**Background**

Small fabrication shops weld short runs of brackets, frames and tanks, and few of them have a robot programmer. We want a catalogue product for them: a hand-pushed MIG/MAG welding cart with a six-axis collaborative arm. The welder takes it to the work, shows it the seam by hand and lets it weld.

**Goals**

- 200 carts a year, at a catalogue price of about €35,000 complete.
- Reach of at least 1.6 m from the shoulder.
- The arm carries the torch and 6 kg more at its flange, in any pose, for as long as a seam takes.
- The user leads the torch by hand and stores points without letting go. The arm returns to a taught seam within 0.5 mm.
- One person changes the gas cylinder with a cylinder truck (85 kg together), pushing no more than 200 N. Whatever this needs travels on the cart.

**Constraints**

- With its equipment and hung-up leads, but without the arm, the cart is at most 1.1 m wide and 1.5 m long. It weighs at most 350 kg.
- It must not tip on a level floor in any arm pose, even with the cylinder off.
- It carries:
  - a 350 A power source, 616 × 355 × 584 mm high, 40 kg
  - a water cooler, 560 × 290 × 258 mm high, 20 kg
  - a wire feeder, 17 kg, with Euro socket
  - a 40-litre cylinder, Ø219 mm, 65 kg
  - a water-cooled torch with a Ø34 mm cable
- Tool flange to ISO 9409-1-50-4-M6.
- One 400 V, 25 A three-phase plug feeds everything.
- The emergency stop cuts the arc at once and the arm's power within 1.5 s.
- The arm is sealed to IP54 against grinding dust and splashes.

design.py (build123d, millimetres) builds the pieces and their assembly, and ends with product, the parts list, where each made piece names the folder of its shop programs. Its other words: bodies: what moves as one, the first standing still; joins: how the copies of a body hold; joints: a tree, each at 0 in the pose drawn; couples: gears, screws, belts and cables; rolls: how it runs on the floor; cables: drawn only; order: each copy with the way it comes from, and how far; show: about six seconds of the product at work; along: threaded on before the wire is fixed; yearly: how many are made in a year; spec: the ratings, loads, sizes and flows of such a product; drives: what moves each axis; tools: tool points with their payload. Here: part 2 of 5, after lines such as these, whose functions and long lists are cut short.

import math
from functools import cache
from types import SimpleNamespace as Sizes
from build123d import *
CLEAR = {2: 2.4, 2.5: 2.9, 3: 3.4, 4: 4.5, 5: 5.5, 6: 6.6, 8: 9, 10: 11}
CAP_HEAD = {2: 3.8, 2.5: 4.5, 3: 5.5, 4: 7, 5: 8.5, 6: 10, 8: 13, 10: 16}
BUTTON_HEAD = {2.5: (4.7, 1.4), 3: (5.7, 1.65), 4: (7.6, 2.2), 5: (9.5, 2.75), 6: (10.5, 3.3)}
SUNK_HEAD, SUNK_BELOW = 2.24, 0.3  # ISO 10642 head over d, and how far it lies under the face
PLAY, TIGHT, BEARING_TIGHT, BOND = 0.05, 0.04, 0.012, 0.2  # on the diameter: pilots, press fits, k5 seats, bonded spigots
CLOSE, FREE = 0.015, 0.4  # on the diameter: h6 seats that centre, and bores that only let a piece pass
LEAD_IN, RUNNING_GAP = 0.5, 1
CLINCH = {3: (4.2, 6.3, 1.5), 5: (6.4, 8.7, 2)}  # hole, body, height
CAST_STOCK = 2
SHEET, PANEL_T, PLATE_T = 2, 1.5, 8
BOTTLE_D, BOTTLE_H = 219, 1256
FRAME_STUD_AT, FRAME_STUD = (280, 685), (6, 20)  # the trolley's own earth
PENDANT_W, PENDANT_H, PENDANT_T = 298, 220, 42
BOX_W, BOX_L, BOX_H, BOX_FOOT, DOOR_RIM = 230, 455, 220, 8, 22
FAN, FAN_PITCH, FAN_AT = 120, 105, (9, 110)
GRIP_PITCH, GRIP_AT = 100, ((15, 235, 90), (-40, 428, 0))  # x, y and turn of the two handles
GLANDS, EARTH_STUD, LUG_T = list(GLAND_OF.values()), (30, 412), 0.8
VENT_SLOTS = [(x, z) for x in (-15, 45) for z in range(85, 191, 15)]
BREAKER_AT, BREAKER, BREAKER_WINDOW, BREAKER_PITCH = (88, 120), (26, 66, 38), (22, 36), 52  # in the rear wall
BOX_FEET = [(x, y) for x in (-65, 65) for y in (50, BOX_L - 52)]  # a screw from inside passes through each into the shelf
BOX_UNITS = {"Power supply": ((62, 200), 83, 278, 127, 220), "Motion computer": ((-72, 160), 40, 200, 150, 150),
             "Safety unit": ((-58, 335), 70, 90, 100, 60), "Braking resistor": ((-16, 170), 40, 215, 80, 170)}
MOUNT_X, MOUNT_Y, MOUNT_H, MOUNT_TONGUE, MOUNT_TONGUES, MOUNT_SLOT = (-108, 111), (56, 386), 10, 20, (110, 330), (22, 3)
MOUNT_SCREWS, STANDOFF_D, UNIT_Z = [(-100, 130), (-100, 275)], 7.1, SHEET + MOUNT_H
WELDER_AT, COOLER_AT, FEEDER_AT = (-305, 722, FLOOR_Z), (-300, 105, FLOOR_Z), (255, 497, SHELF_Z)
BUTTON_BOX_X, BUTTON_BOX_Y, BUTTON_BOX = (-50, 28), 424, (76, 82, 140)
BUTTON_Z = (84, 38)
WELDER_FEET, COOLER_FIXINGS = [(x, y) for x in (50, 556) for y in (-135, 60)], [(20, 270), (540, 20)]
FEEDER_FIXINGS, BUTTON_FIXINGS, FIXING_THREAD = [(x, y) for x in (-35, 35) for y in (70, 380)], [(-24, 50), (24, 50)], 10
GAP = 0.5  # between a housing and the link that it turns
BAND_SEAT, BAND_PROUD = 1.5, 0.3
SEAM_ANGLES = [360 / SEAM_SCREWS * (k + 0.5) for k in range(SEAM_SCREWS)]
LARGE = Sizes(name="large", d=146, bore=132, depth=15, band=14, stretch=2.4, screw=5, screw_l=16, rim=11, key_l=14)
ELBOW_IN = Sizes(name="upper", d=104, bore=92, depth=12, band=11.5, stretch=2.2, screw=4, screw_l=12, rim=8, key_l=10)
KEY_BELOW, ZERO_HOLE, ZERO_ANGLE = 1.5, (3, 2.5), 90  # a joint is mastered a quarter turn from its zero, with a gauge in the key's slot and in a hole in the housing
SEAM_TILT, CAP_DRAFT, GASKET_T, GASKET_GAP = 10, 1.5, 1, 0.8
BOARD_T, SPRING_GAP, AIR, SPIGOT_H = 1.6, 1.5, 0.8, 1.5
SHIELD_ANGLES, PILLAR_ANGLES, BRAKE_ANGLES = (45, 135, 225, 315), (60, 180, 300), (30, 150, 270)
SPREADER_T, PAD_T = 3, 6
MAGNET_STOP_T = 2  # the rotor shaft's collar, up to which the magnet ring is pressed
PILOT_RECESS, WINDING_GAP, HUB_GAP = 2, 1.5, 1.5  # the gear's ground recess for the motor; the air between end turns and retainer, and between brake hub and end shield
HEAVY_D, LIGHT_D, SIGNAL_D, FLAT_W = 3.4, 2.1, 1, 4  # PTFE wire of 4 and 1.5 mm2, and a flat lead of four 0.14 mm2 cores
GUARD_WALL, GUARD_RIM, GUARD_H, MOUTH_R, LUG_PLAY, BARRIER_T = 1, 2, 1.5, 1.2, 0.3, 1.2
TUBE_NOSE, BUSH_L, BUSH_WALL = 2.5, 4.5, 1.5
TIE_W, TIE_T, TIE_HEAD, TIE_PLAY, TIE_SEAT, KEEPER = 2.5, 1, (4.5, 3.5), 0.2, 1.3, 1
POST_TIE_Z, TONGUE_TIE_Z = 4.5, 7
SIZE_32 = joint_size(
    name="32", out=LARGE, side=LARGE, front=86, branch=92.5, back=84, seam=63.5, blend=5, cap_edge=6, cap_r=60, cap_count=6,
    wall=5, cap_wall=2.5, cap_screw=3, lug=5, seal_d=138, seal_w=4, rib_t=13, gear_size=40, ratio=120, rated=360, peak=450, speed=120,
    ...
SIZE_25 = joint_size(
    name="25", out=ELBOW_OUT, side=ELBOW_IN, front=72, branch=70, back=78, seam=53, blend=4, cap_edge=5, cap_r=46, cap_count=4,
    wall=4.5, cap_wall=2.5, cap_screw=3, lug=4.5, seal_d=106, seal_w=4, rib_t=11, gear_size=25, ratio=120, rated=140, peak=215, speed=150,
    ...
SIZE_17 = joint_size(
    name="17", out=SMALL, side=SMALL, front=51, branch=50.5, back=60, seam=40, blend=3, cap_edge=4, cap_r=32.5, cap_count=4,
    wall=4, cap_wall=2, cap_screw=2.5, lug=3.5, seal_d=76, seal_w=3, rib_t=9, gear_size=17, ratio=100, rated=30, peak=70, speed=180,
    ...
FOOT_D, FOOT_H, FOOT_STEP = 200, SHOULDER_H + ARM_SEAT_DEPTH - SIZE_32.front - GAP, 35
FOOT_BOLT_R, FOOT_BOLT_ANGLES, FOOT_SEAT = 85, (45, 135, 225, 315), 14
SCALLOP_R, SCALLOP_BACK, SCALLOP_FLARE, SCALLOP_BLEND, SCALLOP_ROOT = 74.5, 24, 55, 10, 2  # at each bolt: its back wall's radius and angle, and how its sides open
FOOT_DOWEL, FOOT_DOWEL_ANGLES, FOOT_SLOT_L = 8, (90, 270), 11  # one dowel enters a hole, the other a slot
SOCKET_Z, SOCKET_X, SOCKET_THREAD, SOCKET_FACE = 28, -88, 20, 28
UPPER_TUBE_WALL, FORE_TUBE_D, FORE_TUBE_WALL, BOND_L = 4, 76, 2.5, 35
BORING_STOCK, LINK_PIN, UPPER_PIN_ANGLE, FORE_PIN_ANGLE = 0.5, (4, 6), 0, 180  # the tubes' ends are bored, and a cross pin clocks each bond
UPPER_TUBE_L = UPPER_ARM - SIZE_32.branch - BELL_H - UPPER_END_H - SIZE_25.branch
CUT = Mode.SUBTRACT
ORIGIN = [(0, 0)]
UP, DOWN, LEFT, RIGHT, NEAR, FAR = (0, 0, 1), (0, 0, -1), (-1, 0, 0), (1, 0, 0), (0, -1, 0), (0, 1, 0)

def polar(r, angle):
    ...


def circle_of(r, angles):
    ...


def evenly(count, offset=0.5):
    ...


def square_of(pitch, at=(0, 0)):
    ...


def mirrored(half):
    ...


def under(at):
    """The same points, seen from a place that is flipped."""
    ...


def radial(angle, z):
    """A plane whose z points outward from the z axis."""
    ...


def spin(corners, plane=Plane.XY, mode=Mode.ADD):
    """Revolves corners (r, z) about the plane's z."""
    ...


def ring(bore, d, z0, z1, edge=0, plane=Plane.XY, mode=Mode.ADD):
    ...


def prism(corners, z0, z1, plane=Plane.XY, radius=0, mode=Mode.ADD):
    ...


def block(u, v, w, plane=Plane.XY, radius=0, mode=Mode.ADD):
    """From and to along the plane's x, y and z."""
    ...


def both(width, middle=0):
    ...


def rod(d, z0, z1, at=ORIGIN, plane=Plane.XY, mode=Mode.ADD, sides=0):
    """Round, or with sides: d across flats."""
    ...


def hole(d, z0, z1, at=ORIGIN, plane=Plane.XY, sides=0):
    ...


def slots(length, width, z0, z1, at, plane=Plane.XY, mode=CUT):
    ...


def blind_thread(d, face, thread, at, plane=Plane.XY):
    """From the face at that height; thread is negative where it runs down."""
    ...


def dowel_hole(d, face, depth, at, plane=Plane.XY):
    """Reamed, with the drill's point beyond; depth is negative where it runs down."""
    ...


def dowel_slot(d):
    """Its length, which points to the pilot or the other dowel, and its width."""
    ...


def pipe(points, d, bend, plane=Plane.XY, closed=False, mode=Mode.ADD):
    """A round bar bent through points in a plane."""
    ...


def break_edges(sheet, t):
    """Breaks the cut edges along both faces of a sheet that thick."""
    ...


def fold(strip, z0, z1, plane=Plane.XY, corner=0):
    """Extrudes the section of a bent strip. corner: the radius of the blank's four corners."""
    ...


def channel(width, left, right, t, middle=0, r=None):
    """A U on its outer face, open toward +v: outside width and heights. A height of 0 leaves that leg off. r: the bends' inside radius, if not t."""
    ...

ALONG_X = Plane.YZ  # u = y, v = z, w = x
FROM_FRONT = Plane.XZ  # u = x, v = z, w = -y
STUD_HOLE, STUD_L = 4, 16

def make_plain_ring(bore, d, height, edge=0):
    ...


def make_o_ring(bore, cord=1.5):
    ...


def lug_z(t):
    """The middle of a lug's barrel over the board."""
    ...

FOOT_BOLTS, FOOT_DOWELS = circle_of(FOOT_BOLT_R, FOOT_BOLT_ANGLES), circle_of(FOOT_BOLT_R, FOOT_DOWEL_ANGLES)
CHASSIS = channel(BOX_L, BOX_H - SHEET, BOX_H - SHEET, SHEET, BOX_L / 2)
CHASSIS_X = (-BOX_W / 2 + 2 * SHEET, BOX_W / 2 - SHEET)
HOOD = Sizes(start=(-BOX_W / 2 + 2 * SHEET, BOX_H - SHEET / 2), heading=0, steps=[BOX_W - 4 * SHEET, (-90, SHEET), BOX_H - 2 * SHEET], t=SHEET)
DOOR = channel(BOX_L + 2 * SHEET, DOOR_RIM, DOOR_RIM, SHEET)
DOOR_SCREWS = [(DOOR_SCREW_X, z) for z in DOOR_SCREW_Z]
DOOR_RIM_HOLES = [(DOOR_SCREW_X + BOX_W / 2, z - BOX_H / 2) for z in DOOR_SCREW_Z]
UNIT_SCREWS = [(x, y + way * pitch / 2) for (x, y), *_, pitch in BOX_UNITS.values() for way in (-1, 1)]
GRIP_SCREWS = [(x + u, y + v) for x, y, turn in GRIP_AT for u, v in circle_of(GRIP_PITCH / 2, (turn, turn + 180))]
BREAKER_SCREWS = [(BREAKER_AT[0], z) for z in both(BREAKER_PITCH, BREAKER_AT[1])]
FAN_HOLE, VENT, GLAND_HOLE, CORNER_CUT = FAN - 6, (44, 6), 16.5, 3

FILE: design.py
def make_controller_chassis():
    with BuildPart() as chassis:
        fold(CHASSIS, *CHASSIS_X, ALONG_X)
        x, z = CHASSIS_X[1], BOX_H - SHEET
        prism([(x, z), (x - CORNER_CUT, z), (x, z - CORNER_CUT)], -BOX_L, 0, FROM_FRONT, mode=CUT)
        hole(FAN_HOLE, -SHEET, 0, [FAN_AT], FROM_FRONT)
        slots(*VENT, -BOX_L, -BOX_L + SHEET, VENT_SLOTS, FROM_FRONT)
        break_edges(chassis, SHEET)
        hole(CLEAR[4], -SHEET, 0, square_of(FAN_PITCH, FAN_AT), FROM_FRONT)
        hole(GLAND_HOLE, -BOX_L, -BOX_L + SHEET, GLANDS, FROM_FRONT)
        block(*map(both, BREAKER_WINDOW, BREAKER_AT), (-BOX_L, -BOX_L + SHEET), FROM_FRONT, 1, CUT)
        hole(CLEAR[3], -BOX_L, -BOX_L + SHEET, BREAKER_SCREWS, FROM_FRONT)
        hole(CLINCH[3][0], -BOX_L, 0, DOOR_SCREWS, FROM_FRONT)
        hole(STANDOFF_D, 0, SHEET, MOUNT_SCREWS)
        hole(CLEAR[5], 0, SHEET, BOX_FEET)
        hole(STUD_HOLE, 0, SHEET, [EARTH_STUD])
    return chassis.part


def make_controller_hood():
    with BuildPart() as hood:
        fold(HOOD, -BOX_L, 0, FROM_FRONT)
        break_edges(hood, SHEET)
        hole(CLINCH[5][0], BOX_H - SHEET, BOX_H, GRIP_SCREWS)
        for y in MOUNT_TONGUES:
            block(both(MOUNT_SLOT[0], y), both(MOUNT_SLOT[1], UNIT_Z - SHEET / 2), (BOX_W / 2 - SHEET, BOX_W / 2), ALONG_X, mode=CUT)
    return hood.part


MOUNT = channel(MOUNT_Y[1] - MOUNT_Y[0], MOUNT_H, MOUNT_H, SHEET, -sum(MOUNT_Y) / 2)


def mount_tongue(y):
    """Its corners, with their lead-in, on the plate as it lies upside down."""
    low, high = both(MOUNT_TONGUE, -y)
    return [(MOUNT_X[1], low), (BOX_W / 2, low, 1.5), (BOX_W / 2, high, 1.5), (MOUNT_X[1], high)]


def make_mounting_plate():
    """It lies on its face, runners up; it is fitted upside down."""
    with BuildPart() as plate:
        fold(MOUNT, *MOUNT_X, ALONG_X)
        for y in MOUNT_TONGUES:
            prism(mount_tongue(y), 0, SHEET)
        hole(CLEAR[4], 0, SHEET, under(UNIT_SCREWS + MOUNT_SCREWS))
    return plate.part


def make_controller_door():
    with BuildPart() as door:
        fold(DOOR, *both(BOX_H))
        break_edges(door, SHEET)
        hole(CLEAR[3], *both(BOX_L + 2 * SHEET), DOOR_RIM_HOLES, ALONG_X)
    return door.part


DOOR_SEAL_W, DOOR_SEAL_T = 10, 3


def make_door_seal():
    """It lies along the door's upper or lower edge, from bend to bend; hood and floor press into it by a third"""
    end = BOX_L / 2
    with BuildPart() as seal:
        prism(mirrored([(0, end - SHEET), (0.6, end - 0.6), (SHEET, end - 0.1), (DOOR_SEAL_T, end - 0.1)]), *both(DOOR_SEAL_W))
    return seal.part


def make_carry_handle():
    with BuildPart() as handle:
        block(both(GRIP_PITCH + 26), (-12, 42), both(24), FROM_FRONT, 12)
        block(both(GRIP_PITCH - 24), (-30, 29), both(24), FROM_FRONT, 8, CUT)
        block(both(200), both(30), (-20, 0), mode=CUT)
        hole(CLEAR[5], 0, 6, circle_of(GRIP_PITCH / 2, (0, 180)))
        hole(10, 6, 42, circle_of(GRIP_PITCH / 2, (0, 180)))
    return handle.part


FAN_T = 25


def make_fan():
    with BuildPart() as fan:
        block(both(FAN), both(FAN), (-FAN_T, 0), radius=6)
        hole(FAN_HOLE, -FAN_T, 0)
        rod(42, -FAN_T, -2)
        for angle in evenly(7):
            prism([(-20, -8), (-3, 7), (-3, 9), (-20, -6)], 18, FAN_HOLE / 2 - 2, radial(angle, 0))
        for angle in evenly(4):
            block((-FAN_T, -FAN_T + 3), both(5), (18, FAN_HOLE / 2 + 2), radial(angle, 0))
        hole(4, -FAN_T, 0, square_of(FAN_PITCH))
    return fan.part


GUARD_WIRE = 1.8


def make_fan_guard():
    with BuildPart() as guard:
        for d in range(41, 119, 11):
            ring(d - GUARD_WIRE, d + GUARD_WIRE, 1, 1 + GUARD_WIRE)
        rod(30, 0, 1 + GUARD_WIRE)
        for angle in evenly(4):
            block((0, GUARD_WIRE), both(2), (10, FAN_PITCH * 0.7), radial(angle, 0))
        rod(9, 0, GUARD_WIRE, square_of(FAN_PITCH))
        hole(CLEAR[4], 0, GUARD_WIRE, square_of(FAN_PITCH))
    return guard.part


def make_mains_breaker():
    """z = 0 lies on the inside of the wall; x runs upright."""
    width, height, depth = BREAKER
    across, along = (size - 1 for size in BREAKER_WINDOW)
    with BuildPart() as breaker:
        block(both(height), both(width), (-depth, 0), radius=2)
        block(both(along), both(across), (0, SHEET + 1), radius=1)
        prism([(-along / 2 + 3, SHEET), (along / 2 - 3, SHEET), (along / 2 - 3, SHEET + 7), (0, SHEET + 3), (-along / 2 + 3, SHEET + 2)], *both(across - 4), FROM_FRONT)
        hole(3, -6, 0, circle_of(BREAKER_PITCH / 2, (0, 180)))
    return breaker.part


def make_controller_unit(name):
    """A cased unit with a recess for its plug-in terminal strip at the rear"""
    _, width, length, height, pitch = BOX_UNITS[name]
    with BuildPart() as unit:
        block(both(width), both(length), (0, height), radius=3)
        block(both(width - 10), (length / 2 - 14, length / 2), (height - 10, height), mode=CUT)
        for x in (-width / 4, 0, width / 4):
            block(both(3, x), both(length - 50), (height - 4, height), mode=CUT)
        hole(4, 0, 8, [(0, -pitch / 2), (0, pitch / 2)])
    return unit.part


# ================================================================ bought equipment
WELDER_W, WELDER_L, WELDER_LEG, WELDER_EAVE, WELDER_H, WELDER_CHIN = 355, 616, 88, 530, 584, 386


WELDER_SEAM, WELDER_EARTH = 85, (FRAME_STUD_AT[1] - WELDER_AT[1], 112)
WELDER_CLIPS = (280, 500)
WELDER_SCREWS = [(0, 57, 136), (0, 23, 111), (0, -131, 100), (-10, -82, 177)]


def make_welder_case():
    """x = 0 is the louvred back; the sloping front faces +x."""
    side = [(0, WELDER_LEG), (WELDER_L, WELDER_LEG), (WELDER_L, WELDER_CHIN - 40), (WELDER_L - 62, WELDER_EAVE), (0, WELDER_EAVE)]
    with BuildPart() as case:
        prism(side, *both(WELDER_W), FROM_FRONT)
        block((-120, 65), (150, 420), (-10, 0), ALONG_X, 10)
        for z in range(166, 400, 14):
            block((-12, -3), (-104, 50), (z, z + 7), mode=CUT)
        for x, y in WELDER_FEET:
            block(both(44, x), both(44, y), (6, WELDER_LEG), radius=5)
            block(both(70, x), both(60, y), (0, 6), radius=8)
        hole(6, 0, FIXING_THREAD, WELDER_FEET)
        rod(34, WELDER_L, WELDER_L + 16, [(-90, 170), (90, 170)], ALONG_X)  # weld sockets
        rod(10, WELDER_L, WELDER_L + 8, [WELDER_EARTH], ALONG_X, sides=6)  # earth bolt
        block((0, 1), both(1.5, WELDER_SEAM), (WELDER_LEG, WELDER_EAVE), mode=CUT)
        rod(26, -16, 0, [(100, 205), (100, 470)], ALONG_X)
        block((-128, -58), (450, 505), (-12, 0), ALONG_X, 8)  # mains breaker
    return case.part


def make_welder_top():
    slope = [(WELDER_L - 62, WELDER_EAVE), (WELDER_L, WELDER_CHIN - 40), (WELDER_L + 8, WELDER_CHIN - 20), (WELDER_L - 58, WELDER_H - 16), (WELDER_L - 80, WELDER_H)]
    with BuildPart() as top:
        prism([(0, WELDER_EAVE), *slope, (14, WELDER_H), (0, WELDER_H - 14)], *both(WELDER_W), FROM_FRONT)
        block((30, WELDER_L - 130), both(WELDER_W - 60), (WELDER_H - 10, WELDER_H), radius=12, mode=CUT)
        for side in both(WELDER_W):
            block((12, WELDER_L - 96), (WELDER_EAVE + 18, WELDER_H + 20), both(8, side), FROM_FRONT, 6, CUT)
            for x in WELDER_CLIPS:
                block(both(18, x), (WELDER_EAVE + 2, WELDER_EAVE + 14), both(12, side), FROM_FRONT, 2, CUT)
    return top.part


COOLER_L, COOLER_W, COOLER_H, COOLER_FOOT, COOLER_WALL = 560, 290, 258, 10, 1.5
COOLER_SLOTS = [(78 + 40 * column, 62 + 22 * row) for column in range(5) for row in range(8)]


def make_cooler_case():
    """x = 0 is the radiator's end; both ends are slotted."""
    with BuildPart() as case:
        block((0, COOLER_W), (COOLER_FOOT, COOLER_H), (0, COOLER_L), ALONG_X, 6)
        block((COOLER_WALL, COOLER_W - COOLER_WALL), (COOLER_FOOT + COOLER_WALL, COOLER_H - COOLER_WALL), (COOLER_WALL, COOLER_L - COOLER_WALL), ALONG_X, 5, CUT)
        slots(33, 13, 0, COOLER_L, COOLER_SLOTS, ALONG_X)
        rod(28, 0, COOLER_FOOT, [(x, y) for x in (20, COOLER_L - 20) for y in (20, COOLER_W - 20)])
        hole(6, 0, FIXING_THREAD, COOLER_FIXINGS)
        rod(26, -12, 0, [(31, 203)], ALONG_X)
        block((4, 24), (COOLER_W, COOLER_W + 8), (28, 48))
    return case.part


def make_cooler_screw():
    with BuildPart() as head:
        spin([(0, 0), (4.5, 0), (4.5, 3, 1.5), (0, 3)])
    return head.part


def make_cooler_radiator():
    with BuildPart() as radiator:
        block((COOLER_WALL + 3, 45), (55, 262), (COOLER_FOOT + COOLER_WALL, 232))
        rod(180, 45, 85, [(158, 130)], ALONG_X)  # fan shroud
    return radiator.part


def make_cooler_pump():
    """Tank and pump"""
    with BuildPart() as pump:
        block((330, 540), (20, COOLER_W - 20), (COOLER_FOOT + COOLER_WALL, 220), radius=20)
        rod(110, 130, 330, [(COOLER_W / 2, 75)], ALONG_X)
        block((150, 270), both(90, COOLER_W / 2), (COOLER_FOOT + COOLER_WALL, 40))
    return pump.part


DRAIN_TOP = (COOLER_W + 20, 222)


def make_drain_hose():
    with BuildPart() as hose:
        pipe([(COOLER_W + 8, 38), (COOLER_W + 52, 38), (COOLER_W + 46, 130), (DRAIN_TOP[0], 196), DRAIN_TOP], 15, 26, ALONG_X.offset(14))
        block((-22, 24), both(14, DRAIN_TOP[0] + 4), (196, 202), radius=4)
    return hose.part


def make_drain_cap():
    with BuildPart() as cap:
        ring(0, 17, 0, 24, 2)
    return cap.part


FEEDER_SIDE, FEEDER_BAR = 86, 24
FEEDER_LOOP, FEEDER_GRIP = [(0, 16), (0, 180), (286, 378), (262, 16)], (266, 362)
SPOOL_AT, SPOOL_D, SPOOL_X = (385, 198), 210, (-66, 10)
MOTOR_AT, EURO_AT, FEED_BOX = (100, 105), (28, 112), (8, 150, 162)
MOTOR_SCREWS, EURO_THREAD = [(MOTOR_AT[0] + y, MOTOR_AT[1] + z) for y, z in circle_of(48, (110, 190, 270))], 33

def make_feeder_frame():
    """y = 0 is the torch end."""
    with BuildPart() as frame:
        pipe(FEEDER_LOOP, FEEDER_BAR, 24, ALONG_X.offset(-FEEDER_SIDE), closed=True)
        pipe([FEEDER_LOOP[3], *FEEDER_LOOP[:2], FEEDER_GRIP], FEEDER_BAR, 24, ALONG_X.offset(FEEDER_SIDE))
        rod(FEEDER_BAR - 2, *both(2 * FEEDER_SIDE), [FEEDER_GRIP], ALONG_X)
        with Locations((FEEDER_SIDE, *FEEDER_GRIP)):
            Sphere(FEEDER_BAR / 2 + 0.5)
        block((2, 34), (8, 56), both(2 * FEEDER_SIDE), ALONG_X, 14)  # apron
        block(both(2 * FEEDER_SIDE), (16, 440), (0, 14), radius=8)
        prism([(266, 20), (280, 352), (190, 308), (212, 296), (228, 270), (228, 20)], *both(8, -FEEDER_SIDE), ALONG_X)
        prism([(266, 10), (440, 10), (440, 232), (420, 252), (396, 252), (390, 242), (350, 242), (344, 252), (274, 252)], *both(10, -FEEDER_SIDE + 12), ALONG_X, 4)
        spin([(0, -100), (26, -100, 4), (34, -78), (34, SPOOL_X[0]), (25, SPOOL_X[0]), (25, SPOOL_X[1]), (34, SPOOL_X[1]), (34, SPOOL_X[1] + 12, 2), (0, SPOOL_X[1] + 12)], ALONG_X.shift_origin((0, *SPOOL_AT)))
        block(both(26, SPOOL_AT[0] - 58), both(30, SPOOL_AT[1] + 8), (-98, -76), ALONG_X, 6)
        rod(12, -83, -76, [(SPOOL_AT[0] + 12, SPOOL_AT[1] - 44)], ALONG_X)
        block((-38, 52), FEED_BOX[:2], (10, FEED_BOX[2]), radius=14)
        prism([(92, 246), (150, 286), (156, 274), (104, 232)], *both(2 * FEEDER_SIDE), ALONG_X)
        hole(5, -38, -24, MOTOR_SCREWS, ALONG_X)
        hole(6, 0, FIXING_THREAD, FEEDER_FIXINGS)
        hole(30, -30, -FEED_BOX[0], [EURO_AT], FROM_FRONT)
    return frame.part


def make_feeder_drive():
    """Pancake gearmotor and the hood over the feed rolls."""
    with BuildPart() as drive:
        spin([(0, -70), (30, -70), (32, -64), (66, -64, 8), (66, -38), (0, -38)], ALONG_X.shift_origin((0, *MOTOR_AT)))
        prism([(10, FEED_BOX[2]), (130, FEED_BOX[2]), (186, 212), (172, 236), (72, 224), (10, 186)], -40, 50, ALONG_X)
        prism([(18, 186), (74, 220), (160, 230), (160, 250), (18, 250)], -30, 40, ALONG_X, mode=CUT)  # its window
        rod(16, 210, 238, [(5, 84)])  # the rolls' pressure knob
        hole(CLEAR[5], -64, -38, MOTOR_SCREWS, ALONG_X)
    return drive.part


def make_feeder_panel():
    with BuildPart() as panel:
        prism([(92, 246), (150, 286), (143, 296), (85, 256)], *both(2 * FEEDER_SIDE - FEEDER_BAR - 2), ALONG_X)
    return panel.part


WATER_AT = [(-12, 76), (8, 74)]


def make_euro_socket():
    """Euro torch socket, with the two water couplings beside it."""
    with BuildPart() as socket:
        spin([(0, -28), (15, -28), (15, -FEED_BOX[0]), (22, -FEED_BOX[0]), (22, 14), (EURO_THREAD / 2, 14), (EURO_THREAD / 2, 28), (0, 28)], FROM_FRONT.shift_origin((EURO_AT[0], 0, EURO_AT[1])))
        block((-22, 30), (62, 92), (-FEED_BOX[0], -FEED_BOX[0] + 4), FROM_FRONT, 6)
        rod(13, -FEED_BOX[0], 24, WATER_AT, FROM_FRONT)
    return socket.part


def make_wire_spool():
    a, b = SPOOL_X
    with BuildPart() as spool:
        spin([(25, a), (SPOOL_D / 2, a, 2), (SPOOL_D / 2, a + 6), (SPOOL_D / 2 - 8, a + 6), (SPOOL_D / 2 - 8, b - 6), (SPOOL_D / 2, b - 6), (SPOOL_D / 2, b, 2), (25, b)], ALONG_X)
    return spool.part


PLUG_L = 205


def make_torch_plug():
    with BuildPart() as plug:
        spin([(0, 16), (EURO_THREAD / 2, 16), (EURO_THREAD / 2, 0), (26, 0, 3), (26, 34, 3), (22, 34), (24, 110), (22, 150), (19, 152), (19, PLUG_L), (0, PLUG_L)])
    return plug.part


def make_work_clamp():
    """For the weld current's return"""
    with BuildPart() as clamp:
        prism([(0, -34), (110, -12), (170, -14), (180, 0), (170, 14), (110, 12), (0, 34), (0, 20), (95, 0), (0, -20)], 0, 30, radius=2)
    return clamp.part


NECK_RING_H = 62


def make_gas_bottle():
    r = BOTTLE_D / 2
    with BuildPart() as bottle:
        with BuildSketch(Plane.XZ):
            with BuildLine():
                Polyline((r, BOTTLE_H - 112), (r, 8), (r - 8, 0), (0, 0), (0, 12), (r - 6, 12), (r - 6, BOTTLE_H - 112))
                TangentArc((r - 6, BOTTLE_H - 112), (30, BOTTLE_H - 12), tangent=(0, 1))
                Polyline((30, BOTTLE_H - 12), (0, BOTTLE_H - 12), (0, BOTTLE_H), (46, BOTTLE_H))
                TangentArc((r, BOTTLE_H - 112), (46, BOTTLE_H), tangent=(0, 1))
            make_face()
        revolve(axis=Axis.Z)
    return bottle.part


def make_neck_ring():
    with BuildPart() as collar:
        spin([(0, 0), (46, 0), (44, 38), (38, NECK_RING_H - 6), (28, NECK_RING_H), (0, NECK_RING_H)])
    return collar.part


def make_cylinder_valve():
    with BuildPart() as valve:
        spin([(0, 0), (22, 0), (22, 48), (12, 52), (30, 54, 1), (30, 70, 4), (9, 70), (9, 82, 3), (0, 82)])
        rod(12, 55, 68, circle_of(29, evenly(10)))
        rod(20, 0, 40, [(0, 24)], ALONG_X)
    return valve.part


def make_regulator():
    """On the valve's outlet"""
    with BuildPart() as regulator:
        spin([(0, 0), (14, 0), (14, 20), (8, 20), (8, 34), (21, 34, 2), (21, 76, 4), (0, 76)], ALONG_X)
        rod(10, -36, 0, [(55, 0)])
    return regulator.part


def make_bump_ring():
    with BuildPart() as bumper:
        ring(BOTTLE_D, BOTTLE_D + 10, *both(14), 2)
    return bumper.part


# Pendant: z = 0 is its face, y = 0 near its top edge
SCREEN_X, SCREEN_Y, STOP_AT, PENDANT_GRIP = (-126, 127), (-205, -13), (92, 8), 16


SCREEN_ROOM = 1.5


def make_pendant_case():
    w = PENDANT_W / 2
    with BuildPart() as case:
        prism([(-w, -PENDANT_H), (w, -PENDANT_H), (w, 32), (76, 32), (52, 8), (-w, 8)], -PENDANT_T, 0, radius=11)
        chamfer(case.edges().group_by(Axis.Z)[-1] + case.edges().group_by(Axis.Z)[0], 2.5)
        block(*((low - SCREEN_ROOM, high + SCREEN_ROOM) for low, high in (SCREEN_X, SCREEN_Y)), (-3, 0), mode=CUT)
        block((w - PENDANT_GRIP, w), (-PENDANT_H, 32), (-PENDANT_T, -10), mode=CUT)
        hole(5, -1, 0, [(128, 18), (128, 6)])
    return case.part


def make_pendant_seal():
    """The soft bed of the glass."""
    with BuildPart() as seal:
        block(*((low - SCREEN_ROOM, high + SCREEN_ROOM) for low, high in (SCREEN_X, SCREEN_Y)), (-3, -1))
        block(SCREEN_X, SCREEN_Y, (-2, -1), mode=CUT)
    return seal.part


def make_pendant_grip():
    w = PENDANT_W / 2
    with BuildPart() as grip:
        prism([(-PENDANT_H + 2, -10), (30, -10), (30, -PENDANT_T), (-40, -PENDANT_T), (-70, -34), (-PENDANT_H + 2, -34)], w - PENDANT_GRIP, w + 3, ALONG_X, 7)
    return grip.part


def make_slab(u, v, w, radius=0):
    with BuildPart() as slab:
        block(u, v, w, radius=radius)
    return slab.part


def make_stop_button():
    with BuildPart() as button:
        spin([(0, 0), (9, 0), (9, 8), (15, 10), (15, 22, 4), (0, 23)])
    return button.part


BUTTON_LID, BUTTON_GLAND_Y, BUTTON_GLAND_H = 32, 17, 32


def make_button_box_base():
    width, depth, height = BUTTON_BOX
    with BuildPart() as base:
        block(both(width), (0, height), (-depth, -BUTTON_LID), FROM_FRONT, 4)
        hole(4, 0, FIXING_THREAD, BUTTON_FIXINGS)
    return base.part


def make_button_box_lid():
    width, _, height = BUTTON_BOX
    with BuildPart() as lid:
        block(both(width), (0, height), (-BUTTON_LID, 0), FROM_FRONT, 4)
        block(both(width - 14), (7, height - 7), (-1, 0), FROM_FRONT, 3, CUT)
        rod(30, -1, 8, [(0, z) for z in BUTTON_Z], FROM_FRONT)
        gland = Plane((0, BUTTON_GLAND_Y, height))
        spin([(0, 0), (13, 0), (13, BUTTON_GLAND_H, 4), (6, BUTTON_GLAND_H), (3, BUTTON_GLAND_H - 4), (0, BUTTON_GLAND_H - 4)], gland)
        for z in ((0, 5), (9, BUTTON_GLAND_H - 8)):
            rod(27, *z, plane=gland, sides=6)
    return lid.part


# ================================================================ seams
def seat_d(collar):
    return collar.d - 2 * BAND_SEAT


def sink_d(screw):
    """A countersink's diameter on its face."""
    return SUNK_HEAD * screw + 2 * SUNK_BELOW


def seam_screw_holes(collar, plane):
    """With the key's slot. plane: the collar's face, z pointing out of it."""
    r, hole_r, sink_r = seat_d(collar) / 2, CLEAR[collar.screw] / 2, sink_d(collar.screw) / 2
    for angle in SEAM_ANGLES:
        spin([(0, collar.bore / 2 - 1), (hole_r, collar.bore / 2 - 1), (hole_r, r - sink_r + hole_r), (sink_r, r), (0, r)], Plane(plane.location * radial(angle, -collar.band / 2).location), CUT)
    block((collar.bore / 2 - 1, r), both(collar.screw + PLAY), (-key_slot_depth(collar), 0), plane, mode=CUT)


def key_slot_depth(collar):
    return (collar.band + collar.screw) / 2 + 0.5


def collar_socket(collar, plane):
    """Bore, band seat, key slot and screw holes of a collar."""
    r = collar.bore / 2
    spin([(0, 0), (r + LEAD_IN, 0), (r, -LEAD_IN), (r, -collar.depth), (0, -collar.depth)], plane, CUT)
    ring(seat_d(collar), collar.d + 20, -collar.band, 0, plane=plane, mode=CUT)
    seam_screw_holes(collar, plane)


def seam_threads(collar, z):
    """Ten threads, and between two of them the key pin's hole."""
    for angle in (*SEAM_ANGLES, 0):
        hole(collar.screw, collar.bore / 2 - collar.rim - 1, collar.bore / 2, plane=radial(angle, z))


def band_section(collar):
    """Its bore is drawn as moulded, about 2 % under its seat; it lies between two shoulders."""
    bore, r = (seat_d(collar) - collar.stretch) / 2, collar.d / 2 + BAND_PROUD
    return [(bore, 0), (r, 0, 0.5), (r, collar.band, 0.5), (bore, collar.band)]


def make_turned(section):
    with BuildPart() as part:
        spin(section)
    return part.part


# ================================================================ joint: z runs from the housing's front face to the cap, the branch points to +x
def branch_plane(j):
    return Plane((j.branch, 0, j.front), x_dir=(0, 0, -1), z_dir=(1, 0, 0))


def seam_plane(j):
    """The slanted face that the cap sits on."""
    across, rise = polar(1, SEAM_TILT)
    return Plane((0, 0, j.front + j.seam), x_dir=(across, 0, rise), z_dir=(-rise, 0, across))


def seam_height(j, x):
    return j.front + j.seam + x * math.tan(math.radians(SEAM_TILT))


def cap_screws(j):
    return circle_of(j.cap_r, evenly(j.cap_count))


def lug_depth(j):
    return 4.5 * j.cap_screw


def gear_screws(j):
    return circle_of(j.gear_r, evenly(j.gear_count))


def out_screws(j):
    return circle_of(j.out_r, evenly(j.out_count))


def out_dowel(j):
    return [(j.out_r + 1, 0)]


def shield_screws(j):
    return circle_of((j.motor_d + j.stator_d) / 4, SHIELD_ANGLES)


def retainer_screws(j):
    return circle_of(j.retainer_r, BRAKE_ANGLES)


def brake_screws(j):
    return circle_of(j.brake_d / 2 - j.small_screw - 0.5, BRAKE_ANGLES)


def pillars(j):
    return circle_of(j.pillar_r, PILLAR_ANGLES)


def motor_lead(j):
    return polar((j.stator_d - j.lead_hole) / 2 - 0.6, j.angles["motor"])


def zero_hole_z(j):
    return j.z_out + 3


@cache
def housing_skin(j_name, past=0):
    """The T with its blend. past: how far its three ends run on."""
    j = JOINT_SIZES[j_name]
    with BuildPart() as skin:
        rod(j.d, -past, j.top + past)
        rod(min(j.side.d, j.d - 1), -j.branch, past + j.blend, plane=branch_plane(j))
        fillet([e for e in skin.edges() if e.geom_type not in (GeomType.LINE, GeomType.CIRCLE)], j.blend)
    return skin.part


@cache
def housing_room(j_name, past=0):
    """What the core leaves: the hollow T, less the front rim, the rib that carries the gear, and the cap's lugs."""
    j = JOINT_SIZES[j_name]
    rim, wide, rib = j.gear_d / 2 - CAST_STOCK, j.d / 2 - j.wall, j.motor_d / 2 - CAST_STOCK
    with BuildPart() as room:
        spin([(0, -past), (rim, -past), (rim, j.z_out + 6), (wide, j.z_out + 9), (wide, j.top + past), (0, j.top + past)])
        rod(j.side.bore - 2 * CAST_STOCK, -j.branch, past + j.blend, plane=branch_plane(j))
        low, high = j.rib - CAST_STOCK, j.rib + j.rib_t
        spin([(rib, low, 1), (wide - 2, low), (wide + 1, low - 3), (wide + 1, high + 3), (wide - 2, high), (rib, high, 1)], mode=CUT)
        for angle, (x, _) in zip(evenly(j.cap_count), cap_screws(j)):
            turned = Plane((0, 0, 0), x_dir=(*polar(1, angle), 0), z_dir=(0, 0, 1))
            slots(6 * j.lug, 2 * j.lug, seam_height(j, x) - lug_depth(j), seam_height(j, x) + 6, [(j.cap_r + 2 * j.lug, 0)], turned)
    return room.part


def make_housing(j):
    bore, seal = j.gear_d / 2, j.seal_d / 2
    with BuildPart() as housing:
        add(housing_skin(j.name))
        add(housing_room(j.name), mode=CUT)
        split(bisect_by=seam_plane(j), keep=Keep.BOTTOM)
        split(bisect_by=branch_plane(j), keep=Keep.BOTTOM)
        spin([(0, 0), (seal + LEAD_IN, 0), (seal, LEAD_IN), (seal, j.seal_w), (bore, j.seal_w), (bore, j.rib), (j.motor_d / 2, j.rib), (j.motor_d / 2, j.rib + j.rib_t), (0, j.rib + j.rib_t)], mode=CUT)
        hole(j.gear_screw, j.rib, j.rib + j.rib_t, gear_screws(j))
        collar_socket(j.side, branch_plane(j))
        dowel_hole(ZERO_HOLE[0], j.d / 2, -ZERO_HOLE[1], ORIGIN, radial(ZERO_ANGLE, zero_hole_z(j)))
        for x, y in cap_screws(j):
            hole(j.cap_screw, seam_height(j, x) - lug_depth(j), j.top, [(x, y)])
    return housing.part


def cap_head(j):
    """Counterbore of the cap's screws: diameter and depth."""
    d, height = BUTTON_HEAD[j.cap_screw]
    return d + 0.5, height + 0.3


def cap_skin(j):
    """The cap's outside, with the counterbores, before it is cut at the seam."""
    low = seam_height(j, -j.d / 2) - 2
    with BuildPart() as skin:
        spin([(0, low), (j.d / 2, low), (j.d / 2 - (j.top - low) * math.tan(math.radians(CAP_DRAFT)), j.top), (0, j.top)])
        fillet(skin.edges().group_by(Axis.Z)[-1], j.cap_edge)
        hole(cap_head(j)[0], j.top - cap_head(j)[1], j.top, cap_screws(j))
        block(both(0.8), both(2 * j.cap_r - 16), (j.top - 0.4, j.top), mode=CUT)
    return skin.part


def make_cap(j):
    low, under = seam_height(j, -j.d / 2) - 2, j.top - j.cap_wall
    taper = lambda z, draft=CAP_DRAFT: (z - low) * math.tan(math.radians(draft))
    floor, boss, pin = j.top - cap_head(j)[1] - 2, cap_head(j)[0] / 2 + 1.5, j.cap_screw / 2 + 0.8
    with BuildPart() as room:
        spin([(0, low), (j.d / 2 - j.cap_wall, low), (j.d / 2 - j.cap_wall - taper(under), under), (0, under)])
        fillet(room.edges().group_by(Axis.Z)[-1], j.cap_edge - j.cap_wall)
    with BuildPart() as cap:
        add(cap_skin(j))
        add(room.part, mode=CUT)
        for at in cap_screws(j):
            spin([(pin + taper(floor, 0.6), low), (boss - taper(under, 0.6), low), (boss, under), (boss - 1.5, under), (boss - 1.5, floor + 2), (0, floor + 2), (0, floor), (pin, floor)], Plane((*at, 0)))
        hole(CLEAR[j.cap_screw], floor - 1, j.top, cap_screws(j))
        split(bisect_by=seam_plane(j).offset(GASKET_GAP), keep=Keep.TOP)
    return cap.part


def gasket_holes(j):
    return [(x / math.cos(math.radians(SEAM_TILT)), y) for x, y in cap_screws(j)]


def make_cap_gasket(j):
    longer = 1 / math.cos(math.radians(SEAM_TILT))
    with BuildPart() as gasket:
        with BuildSketch():
            Ellipse((j.d / 2 - 0.3) * longer, j.d / 2 - 0.3)
            Ellipse((j.d / 2 - j.wall) * longer, j.d / 2 - j.wall, mode=CUT)
            with Locations(*(Location(at, angle) for at, angle in zip(gasket_holes(j), evenly(j.cap_count)))):
                Circle(j.lug)
                Rectangle(j.d / 2 - j.cap_r - 2, 2 * j.lug, align=(Align.MIN, Align.CENTER))
                Circle(j.cap_screw / 2 + 0.5, mode=CUT)
        extrude(amount=GASKET_T)
    return gasket.part


PILOT_H = 2


def output_flange_section(j):
    front, r, pilot, bore = -GAP - j.out.depth, (j.out.bore - PLAY) / 2, (j.pilot_d - PLAY) / 2, (j.tube_d - 1) / 2
    cup = j.out.bore / 2 - j.out.rim
    return [(bore, j.web_z, LEAD_IN), (cup, j.web_z), (cup, front, LEAD_IN), (r, front, 1), (r, j.seal_w - 0.8), (r - RUNNING_GAP, j.seal_w + 0.5), (r - RUNNING_GAP, j.z_out),
            (pilot, j.z_out), (pilot, j.z_out + PILOT_H, LEAD_IN), (bore, j.z_out + PILOT_H, 0.3)]


def make_output_flange(j):
    with BuildPart() as flange:
        spin(output_flange_section(j))
        hole(CLEAR[j.out_screw], j.web_z, j.z_out, out_screws(j))
        slots(*dowel_slot(j.dowel), j.web_z, j.z_out, out_dowel(j))
        seam_threads(j.out, -GAP - j.out.band / 2)
    return flange.part


def output_tube_section(j):
    """Its rear shoulder takes the steady bearing, and through that sets the code ring's air gap."""
    bore, seat, journal, shoulder = j.tube_bore / 2, (j.tube_d - 1 - PLAY) / 2, (j.steady.bore - CLOSE) / 2, j.z_out + PILOT_H
    return [(bore, j.tube_start, 0.3), (seat, j.tube_start, 0.3), (seat, shoulder), (j.tube_d / 2, shoulder), (j.tube_d / 2, j.steady_z), (journal, j.steady_z), (journal, j.tube_end, 0.3), (bore, j.tube_end, 0.3)]


def motor_housing_section(j):
    """Its spigot centres it in the gear's ground recess, outside the teeth; the housing leaves it free."""
    bearing, stator, body, flange = j.bearing.d / 2, j.stator_d / 2, (j.motor_d - FREE) / 2, (j.gear_d - FREE) / 2
    shoulder, pilot, nose = bearing - 2.5, (j.recess_d - CLOSE) / 2, j.gear_end - SPIGOT_H
    return [(shoulder, nose, 0.3), (pilot, nose, 0.3), (pilot, j.gear_end), (flange, j.gear_end, LEAD_IN), (flange, j.rib, LEAD_IN), (body, j.rib), (body, j.motor_end, LEAD_IN), (stator, j.motor_end, 0.3),
            (stator, j.stack), (stator - 1.5, j.stack), (stator - 1.5, j.wall_end), (bearing, j.wall_end, 0.3), (bearing, j.gear_end + j.lip), (shoulder, j.gear_end + j.lip)]


def shield_thread(j):
    return j.shield_screw_l - (j.shield_end - j.motor_end) + 1.5


def retainer_thread(j):
    return j.retainer_screw_l + SUNK_BELOW - j.retainer_t + 1


def make_motor_housing(j):
    with BuildPart() as housing:
        spin(motor_housing_section(j))
        hole(CLEAR[j.gear_screw], j.gear_end, j.rib, gear_screws(j))
        blind_thread(j.small_screw, j.motor_end, -shield_thread(j), shield_screws(j))
        blind_thread(j.small_screw, j.wall_end, -retainer_thread(j), retainer_screws(j))
    return housing.part


def retainer_sizes(j):
    return j.bearing.d - 5, j.retainer_d


def make_retainer(j):
    """Its screws are countersunk, so that nothing stands up toward the windings."""
    r, sink = CLEAR[j.small_screw] / 2, sink_d(j.small_screw) / 2
    with BuildPart() as retainer:
        ring(*retainer_sizes(j), 0, j.retainer_t)
        for at in retainer_screws(j):
            spin([(0, 0), (r, 0), (r, j.retainer_t - sink + r), (sink, j.retainer_t), (0, j.retainer_t)], Plane((*at, 0)), CUT)
    return retainer.part


def rotor_seats(j):
    """The ground seats: diameter, from, to."""
    seat, journal = j.seat + j.tight, j.bearing.bore + BEARING_TIGHT
    return [(seat, j.wave, j.gear_end + j.lip), (journal, j.gear_end + j.lip, j.wall_end), (j.hub_d + j.tight, j.stack, j.stack_end), (journal, j.rear, j.hub - 0.3), (seat, j.hub - 0.3, j.shaft_end)]


def rotor_shaft_section(j, stock=0):
    seat, journal, hub = (d / 2 + stock for d, _, _ in rotor_seats(j)[:3])
    bore, collar, stop, front = j.shaft_bore / 2, j.collar / 2, j.hub_d / 2 + 1.5, j.gear_end + j.lip
    return [(bore, j.wave, 0.3), (seat, j.wave, LEAD_IN), (seat, front), (journal, front, 0.2), (journal, j.wall_end), (collar, j.wall_end), (collar, j.stack - MAGNET_STOP_T), (stop, j.stack - MAGNET_STOP_T, 0.3), (stop, j.stack),
            (hub, j.stack), (hub, j.stack_end, LEAD_IN), (collar, j.stack_end), (collar, j.rear), (journal, j.rear), (journal, j.hub - 0.3, 0.2), (seat, j.hub - 0.3), (seat, j.shaft_end, LEAD_IN), (bore, j.shaft_end, 0.3)]


def end_shield_section(j):
    bearing, pilot, rim, lip = j.bearing.d / 2, (j.stator_d - PLAY) / 2, j.motor_d / 2 - 0.2, j.shield_end - j.lip
    return [(bearing, j.rear, 0.3), (pilot, j.rear, LEAD_IN), (pilot, j.motor_end), (rim, j.motor_end, 0.3), (rim, j.shield_end, 0.3), (bearing - 2.5, j.shield_end, 0.3), (bearing - 2.5, lip), (bearing, lip)]


def make_end_shield(j):
    with BuildPart() as shield:
        spin(end_shield_section(j))
        hole(CLEAR[j.small_screw], j.rear, j.shield_end, shield_screws(j))
        hole(j.small_screw, j.rear, j.shield_end, brake_screws(j))
        hole(j.pillar, j.rear, j.shield_end, pillars(j))
        hole(j.lead_hole, j.rear, j.shield_end, [motor_lead(j)])
    return shield.part


def board_hole(j):
    return j.mouth + 2 * GUARD_WALL + BOND


def trunk_line(j, side, fused=False):
    """A trunk terminal, plus at side 1 and minus at -1: its place, and the angle at which its lugs lie."""
    x, pitch = j.fused_at if fused else j.trunk_at
    lane = lane_y(j, side)
    return (x, side * pitch / 2), math.degrees(math.atan2(side * pitch / 2 - lane, x))


def lane_y(j, side):
    """Where the two power wires lie in the hollow shaft."""
    return side * j.mouth / 6


def phase_terminals(j):
    r, pitch = j.phases_at
    return [tuple(a + b for a, b in zip(polar(r, j.angles["motor"]), polar(k * pitch, j.angles["motor"] - 90))) for k in (-1, 0, 1)]


def terminal_holes(j):
    return [*(trunk_line(j, side)[0] for side in (1, -1)), *phase_terminals(j), *([trunk_line(j, 1, True)[0]] if j.fused_at else [])]


def make_round_board(j, terminals):
    with BuildPart() as board:
        ring(board_hole(j), j.board_d, 0, BOARD_T)
        hole(j.pillar + 0.2, 0, BOARD_T, pillars(j))
        hole(j.terminal.peg, 0, BOARD_T, terminals)
    return board.part


def make_drive_board(j):
    return make_round_board(j, terminal_holes(j))


def mouth_edges(part, j):
    return part.edges().filter_by(GeomType.CIRCLE).filter_by(lambda e: math.isclose(e.radius, j.mouth / 2)).sort_by(Axis.Z)


def tie_post(x, width, root, tie_z, plane):
    """The leads lie on its face at x; a ridge on its back keeps the tie on."""
    neck = tie_z + TIE_W / 2 + TIE_PLAY
    block((x, x + TIE_SEAT), both(width), (root, neck), plane)
    block((x, x + TIE_SEAT + TIE_T - TIE_PLAY), both(width), (neck, neck + KEEPER), plane)


def post_r(j):
    return j.mouth / 2 + 0.2


def saddle_z(j):
    return lug_z(j.terminal) - j.pair_d / 2


def guard_cheeks(j):
    """Beside the two lugs that point to the hollow shaft: the lug's terminal and angle, and the cheek's extent along x and y."""
    t = j.terminal
    for side in (1, -1):
        (x, y), angle = trunk_line(j, side, j.fused_at and side == 1)
        yield (x, y), angle, (x - t.tail + 0.5, x - t.pad / 2 - LUG_PLAY), (0, y + side * (t.barrel / 2 + BARRIER_T))


def make_lead_guard(j):
    """Bonded on the board; z = 0 is the board's top. Its collar lines the hole, and a saddle for the pair and a post for the flat lead take the ties.
    A wall parts plus from minus, and a cheek keeps each lug from turning."""
    t, r, (tie_x, width) = j.terminal, j.mouth / 2, j.saddle
    foot, top, tunnel = j.tube_end + 0.5 - j.board - BOARD_T, lug_z(t) + t.barrel / 2 + 1, both(TIE_W + 2 * TIE_PLAY, tie_x)
    back = tunnel[1] + BARRIER_T
    with BuildPart() as guard:
        spin([(r, foot), (r + GUARD_WALL, foot), (r + GUARD_WALL, 0), (r + GUARD_RIM, 0), (r + GUARD_RIM, GUARD_H), (r, GUARD_H)])
        fillet(mouth_edges(guard, j)[0], GUARD_WALL / 2)
        fillet(mouth_edges(guard, j)[-1], MOUTH_R)
        prism([(r + MOUTH_R, 0), (back, 0), (back, saddle_z(j)), (r + MOUTH_R, saddle_z(j), 0.8)], *both(width), FROM_FRONT)
        for at, angle, along, across in guard_cheeks(j):
            block((tunnel[1], along[1]), across, (0, saddle_z(j)))
            block(along, across, (0, top))
            block((-t.tail - LUG_PLAY, 0), both(t.barrel + 2 * LUG_PLAY), (0, top), Plane(Location(at, angle)), mode=CUT)
        block((back, j.trunk_at[0] + t.tail), both(BARRIER_T), (0, top))
        block(tunnel, both(width), (0, saddle_z(j) - TIE_SEAT), mode=CUT)
        tie_post(post_r(j), FLAT_W, 0, POST_TIE_Z, Plane(Rot(0, 0, j.angles["tube"])))
    return guard.part


def tongue_x(j):
    return j.mouth / 2 - 0.3


def tongue_w(j):
    return 2 * j.pair_d + TIE_PLAY


def make_mouth_bush(j):
    """Bonded over the output tube's front end; z = 0 lies on the flange's web. The leads are tied to its tongue."""
    r, seat, floor = j.mouth / 2, (j.tube_d - 1 + BOND) / 2, -TUBE_NOSE - BOND
    with BuildPart() as bush:
        spin([(seat, 0), (seat + BUSH_WALL, 0), (seat + BUSH_WALL, -BUSH_L, 0.3), (r, -BUSH_L), (r, floor, 0.3), (seat, floor)])
        fillet(mouth_edges(bush, j)[0], MOUTH_R)
        tie_post(tongue_x(j), tongue_w(j), 0.4 - floor, TONGUE_TIE_Z, Plane(FLIP))
    return bush.part


def ties_of(j):
    """Each tie's name, and the width and height of what it closes round: its seat and the leads on it."""
    gauge = "heavy" if j.pair_d == HEAVY_D else "light"
    return Sizes(pair=(f"Pair tie {gauge}", j.saddle[1], TIE_SEAT + j.pair_d), flat=("Flat tie", FLAT_W, TIE_SEAT + SIGNAL_D), bundle=(f"Bundle tie {gauge}", tongue_w(j), TIE_SEAT + j.pair_d + SIGNAL_D))


def make_heat_spreader(j):
    """It takes the bridges' heat through a gap pad, and gives it to the end shield through the aluminium pillars."""
    with BuildPart() as spreader:
        ring(j.ring_d + 3, 2 * j.pillar_r + 10, 0, SPREADER_T)
        hole(CLEAR[j.pillar], 0, SPREADER_T, pillars(j))
    return spreader.part


def make_gap_pad(j):
    """Drawn free: board and spreader squeeze it by a sixth."""
    width, near, far = j.pad
    return make_slab((near, far), both(width), both(PAD_T))


def gear_head_z(j):
    return j.z_out + 1 + j.gear_screw + 0.5


def make_gear_ring(j):
    """Circular spline and the crossed roller bearing's outer ring. Behind the teeth lies the ground H7 recess that centres the motor."""
    r, race, teeth, front = (j.gear_d - PLAY) / 2, j.race_d / 2, j.pitch_d / 2, j.z_out + 1
    vee, groove = j.z_out + j.race_l / 2 + 1, j.o_ring / 2 + 0.75
    with BuildPart() as gear:
        spin([(race, front), (r, front, LEAD_IN), (r, j.gear_end, 1), (groove + 1.1, j.gear_end), (groove + 1.1, j.gear_end - 1.15), (groove - 1.1, j.gear_end - 1.15), (groove - 1.1, j.gear_end),
              (j.recess_d / 2, j.gear_end, 0.3), (j.recess_d / 2, j.gear_end - PILOT_RECESS), (teeth, j.gear_end - PILOT_RECESS), (teeth, j.wave), (race, j.wave), (race, vee + 2.5), (race + 2.5, vee), (race, vee - 2.5)])
        hole(CLEAR[j.gear_screw], front, j.gear_end, gear_screws(j))
        hole(CAP_HEAD[j.gear_screw] + 0.5, front, gear_head_z(j), gear_screws(j))
    return gear.part


def make_flexspline(j):
    race, teeth, bore = (j.race_d - 0.1) / 2, (j.pitch_d - 0.1) / 2, j.tube_d / 2 + 0.5
    vee, back = j.z_out + j.race_l / 2 + 1, j.z_out + j.race_l
    with BuildPart() as cup:
        spin([(j.pilot_d / 2, j.z_out, LEAD_IN), (race, j.z_out), (race, vee - 2.5), (race + 2.5, vee), (race, vee + 2.5), (race, back), (teeth, back), (teeth, j.gear_end - 2), (teeth - 1, j.gear_end - 2),
              (teeth - 1, back), (bore, back), (bore, j.z_out + PILOT_H + 0.5), (j.pilot_d / 2, j.z_out + PILOT_H + 0.5)])
        hole(j.out_screw, j.z_out, back - 1, out_screws(j))
        hole(j.dowel, j.z_out, j.z_out + 2 * j.dowel - 1, out_dowel(j))
    return cup.part


def make_wave_generator(j):
    """Cam and thin ball bearing."""
    r, back, hub = j.pitch_d / 2 - 1.1, j.gear_end - 2, j.gear_end + j.lip
    with BuildPart() as cam:
        spin([(j.seat / 2, j.wave), (r - 6, j.wave), (r - 6, j.wave + 1), (r - 1.5, j.wave + 1), (r - 1.5, j.wave), (r, j.wave, 0.3), (r, back), (r - 1.5, back), (r - 1.5, back - 1), (r - 6, back - 1), (r - 6, back),
              (j.collar / 2, back), (j.collar / 2, hub), (j.seat / 2, hub, 0.3)])
    return cam.part


STATOR_SLOTS = 18


def make_stator(j):
    bore, coil = j.magnet_d + 1, (j.stator_d - j.magnet_d) / 2 - 4
    width = 0.8 * math.pi * (bore + 2) / STATOR_SLOTS
    with BuildPart() as stator:
        ring(bore, j.stator_d - PLAY, j.stack, j.stack_end, 0.3)
        with BuildSketch(Plane.XY.offset(j.stack - j.turns)):
            with PolarLocations(bore / 2 + 1 + coil / 2, STATOR_SLOTS):
                Rectangle(coil, width)
        extrude(amount=j.stack_l + 2 * j.turns)
    return stator.part


def brake_disc_z(j):
    return j.brake_end - 4.5, j.brake_end - 2


def make_brake(j):
    """Magnet, sprung armature and cover plate."""
    bore, r, slot = j.driver[0] / 2 + 0.5, j.brake_d / 2, j.brake_d / 2 - 2 * j.small_screw - 1
    low, high = brake_disc_z(j)
    with BuildPart() as brake:
        spin([(bore, j.shield_end), (r, j.shield_end), (r, j.brake_end, 0.3), (bore, j.brake_end), (bore, high + 0.1), (slot, high + 0.1), (slot, low - 0.1), (bore, low - 0.1)])
        hole(CLEAR[j.small_screw], j.shield_end, j.brake_end, brake_screws(j))
    return brake.part


DISC_PLAY = 0.1


def make_brake_disc(j):
    """It floats on the hub's four flats, so that the armature can press it on to the cover plate."""
    across, flats = (size + DISC_PLAY for size in j.driver)
    with BuildPart() as disc:
        with BuildSketch(Plane.XY.offset(brake_disc_z(j)[0])):
            Circle(across / 2)
            Rectangle(flats, flats, mode=Mode.INTERSECT)
        driver = extrude(amount=2.5, mode=Mode.PRIVATE)
        rod(j.brake_d - 4 * j.small_screw - 2.6, *brake_disc_z(j))
        add(driver, mode=CUT)
    return disc.part


def brake_hub_section(j):
    """Pressed on up to the rear bearing's inner ring. It carries the brake's disc, the motor's code ring, and inside the output tube's steady bearing."""
    seat, nose, driver, code, steady, shoulder = j.seat / 2, j.collar / 2, j.driver[0] / 2, (j.ring_bore - PLAY) / 2, (j.steady.d + CLOSE) / 2, j.hub_end - j.ring_t
    step = j.shield_end + HUB_GAP
    return [(seat, j.hub, 0.3), (nose, j.hub), (nose, step), (driver, step, 0.3), (driver, shoulder, 0.3), (code, shoulder), (code, j.hub_end, 0.3), (steady, j.hub_end, 0.2),
            (steady, j.shaft_end + 0.5), (seat, j.shaft_end + 0.5)]


def hub_flats_z(j):
    return brake_disc_z(j)[0] - 2

def make_brake_hub(j):
    with BuildPart() as hub:
        spin(brake_hub_section(j))
        for angle in evenly(4, 0):
            block((hub_flats_z(j), j.hub_end), both(j.driver[0]), (j.driver[1] / 2, j.driver[0]), radial(angle, 0), mode=CUT)
    return hub.part


def make_encoder_reader(j):
    """One board reads the ring on each of its faces."""
    with BuildPart() as reader:
        with BuildSketch():
            Circle(j.ring_d / 2 + 4)
            with PolarLocations(j.pillar_r / 2, len(PILLAR_ANGLES), PILLAR_ANGLES[0]):
                SlotCenterToCenter(j.pillar_r, 2.6 * j.pillar)
            Circle(j.tube_d / 2 + 1, mode=CUT)
        extrude(amount=BOARD_T)
        hole(j.pillar + 0.2, 0, BOARD_T, pillars(j))
    return reader.part


def make_rotor_magnets(j):
    return make_plain_ring(j.hub_d, j.magnet_d, j.stack_l, 0.5)


def make_motor_encoder_ring(j):
    return make_plain_ring(j.ring_bore, j.ring_d, j.ring_t, 0.3)


CODE_SCREW_L = 6


def code_screw_plane(j):
    """The set screw points to the low side of the seam, where a key reaches it."""
    return radial(150, j.code + j.code_t / 2)


def make_output_encoder_ring(j):
    """Its nose passes the reader and stops on the steady bearing's inner ring; a set screw holds it, so that the joint comes apart."""
    bore, nose, r, stop, top = j.steady.bore / 2, j.steady.inner / 2 - 0.1, j.ring_d / 2, j.steady_z + j.steady.width, j.code + j.code_t
    with BuildPart() as code:
        spin([(bore, stop, 0.2), (nose, stop), (nose, j.code), (r, j.code, 0.3), (r, top, 0.3), (bore, top)])
        hole(j.pillar, 0, r, plane=code_screw_plane(j))
    return code.part


def make_lead_sleeve(j):
    return make_plain_ring(j.lead_hole - 1, j.lead_hole - PLAY, j.shield_end - j.rear)


SPRING_W, SPRING_PRESS, SPRING_WAVES = 2, 0.3, 3


def make_wave_spring(j):
    """Its crests are drawn into the bearing and into the shield; it stands higher when free."""
    rise, r = SPRING_GAP + SPRING_PRESS - j.bearing.spring_t, j.bearing.d / 2 - 1.4
    with BuildPart() as spring:
        for half in (0, 180):
            for angle in range(half, half + 181, 15):
                z = (SPRING_GAP + polar(rise, SPRING_WAVES * angle)[0]) / 2
                with BuildSketch(Plane((*polar(r, angle), z), x_dir=(*polar(1, angle), 0), z_dir=(*polar(1, angle + 90), 0))):
                    Rectangle(SPRING_W, j.bearing.spring_t)
            loft(ruled=True)
    return spring.part


def make_gear_o_ring(j):
    return make_o_ring(j.o_ring)


def make_output_tube(j):
    return make_turned(output_tube_section(j))


def make_rotor_shaft(j):
    return make_turned(rotor_shaft_section(j))


def make_lip_seal(j):
    """Drawn free: the lip lies 0.3 inside the flange's face, the jacket 0.1 outside its seat."""
    lip, r = j.out.bore / 2 - 0.3, j.seal_d / 2 + 0.1
    with BuildPart() as seal:
        spin([(lip + 1, 0.5), (r, 0.5), (r, j.seal_w), (lip + 1, j.seal_w), (lip, j.seal_w - 1), (lip, j.seal_w - 1.5)])
    return seal.part


JOINT_SIZES = {j.name: j for j in (SIZE_32, SIZE_25, SIZE_17)}


# ================================================================ links
def foot_body(under=0, over=0):
    """The foot as cast, with stock under and over it."""
    r, top, core = LARGE.d / 2, FOOT_H + over, LARGE.bore / 2 - CAST_STOCK
    step, waist = FOOT_D / 2 - 4, FOOT_H - LARGE.band - 6
    with BuildPart() as foot:
        with BuildSketch(Plane.XZ):
            with BuildLine():
                Polyline((r, waist), (r - 0.5, top), (core, top), (core, waist - 6), (core + 4, FOOT_STEP), (core + 9, -under), (FOOT_D / 2, -under), (FOOT_D / 2 - 0.3, 10), (step, 13), (step - 0.8, FOOT_STEP))
                Spline((step - 0.8, FOOT_STEP), (r + 7, waist - 20), (r, waist), tangents=((-1, 1), (-0.03, 1)))
            make_face()
        revolve(axis=Axis.Z)
        corner = Vector(polar(SCALLOP_R, SCALLOP_BACK / 2))
        mouth = corner + Vector(polar(FOOT_D / 4, SCALLOP_FLARE))
        with BuildSketch(mode=Mode.PRIVATE) as scallop:
            with BuildLine():
                ThreePointArc((corner.X, -corner.Y), (SCALLOP_R, 0), corner)
                Polyline(corner, mouth, (mouth.X, -mouth.Y), (corner.X, -corner.Y))
            make_face()
            fillet(scallop.vertices().group_by(Axis.X)[0], SCALLOP_BLEND)
        for angle in FOOT_BOLT_ANGLES:
            extrude(Pos(0, 0, FOOT_STEP) * Rot(0, 0, angle) * scallop.sketch, waist - FOOT_STEP, dir=UP, taper=-2, mode=CUT)
        floors = foot.faces().filter_by(Plane.XY).filter_by_position(Axis.Z, FOOT_STEP - 0.1, FOOT_STEP + 0.1)
        fillet([edge for edge in floors.edges() if Vector(edge.center().X, edge.center().Y).length < step - 2], SCALLOP_ROOT)
    return foot.part


FOOT_DOWEL_DEPTH, FOOT_CBORE = 10, 17.5
FOOT_COLLAR = Plane((0, 0, FOOT_H), x_dir=(-1, 0, 0), z_dir=(0, 0, 1))


def make_foot():
    with BuildPart() as foot:
        add(foot_body(CAST_STOCK, CAST_STOCK))
        block(both(2 * FOOT_D), both(2 * FOOT_D), (0, FOOT_H), mode=Mode.INTERSECT)
        collar_socket(LARGE, FOOT_COLLAR)
        hole(FOOT_CBORE, FOOT_SEAT, FOOT_STEP + SCALLOP_ROOT, FOOT_BOLTS)
        hole(CLEAR[10], 0, FOOT_SEAT, FOOT_BOLTS)
        hole(FOOT_DOWEL, 0, FOOT_DOWEL_DEPTH, FOOT_DOWELS[:1])
        slots(FOOT_SLOT_L, FOOT_DOWEL + CLOSE, 0, FOOT_DOWEL_DEPTH, [(FOOT_BOLT_R, 0)], Plane(Rot(0, 0, FOOT_DOWEL_ANGLES[1])))
        hole(SOCKET_FACE, -FOOT_D, SOCKET_X, [(0, SOCKET_Z)], ALONG_X)
        hole(SOCKET_THREAD, SOCKET_X, -LARGE.bore / 2 + 6, [(0, SOCKET_Z)], ALONG_X)
    return foot.part


def make_arm_socket():
    """M23 power and bus socket with the cable's plug on it."""
    with BuildPart() as socket:
        spin([(4, -10), (SOCKET_THREAD / 2, -10, 1), (SOCKET_THREAD / 2, 0), (13, 0), (13, 7), (11.5, 7), (11.5, 9), (13.5, 9), (13.5, 15), (12.5, 16), (13.5, 17), (13.5, 24, 1), (10, 24), (8, 34), (4, 34)])
    return socket.part


def spigot(collar):
    """Corners of a link's end that goes into a collar, below z = 0."""
    r, end = (collar.bore - PLAY) / 2, -collar.depth + 0.5
    return [(collar.bore / 2 - collar.rim, end), (r, end, 1), (r, 0)]


UPPER_TUBE_BORE, FORE_TUBE_BORE = (d - 2 * (wall - BORING_STOCK) for d, wall in ((ELBOW_IN.d, UPPER_TUBE_WALL), (FORE_TUBE_D, FORE_TUBE_WALL)))  # at their ends
BELL_WALL, BORED_L, LINK_PIN_REACH = 5, BOND_L + 2, 10
UPPER_TUBE = Sizes(d=ELBOW_IN.d, bore=UPPER_TUBE_BORE, length=UPPER_TUBE_L, pin=UPPER_PIN_ANGLE)
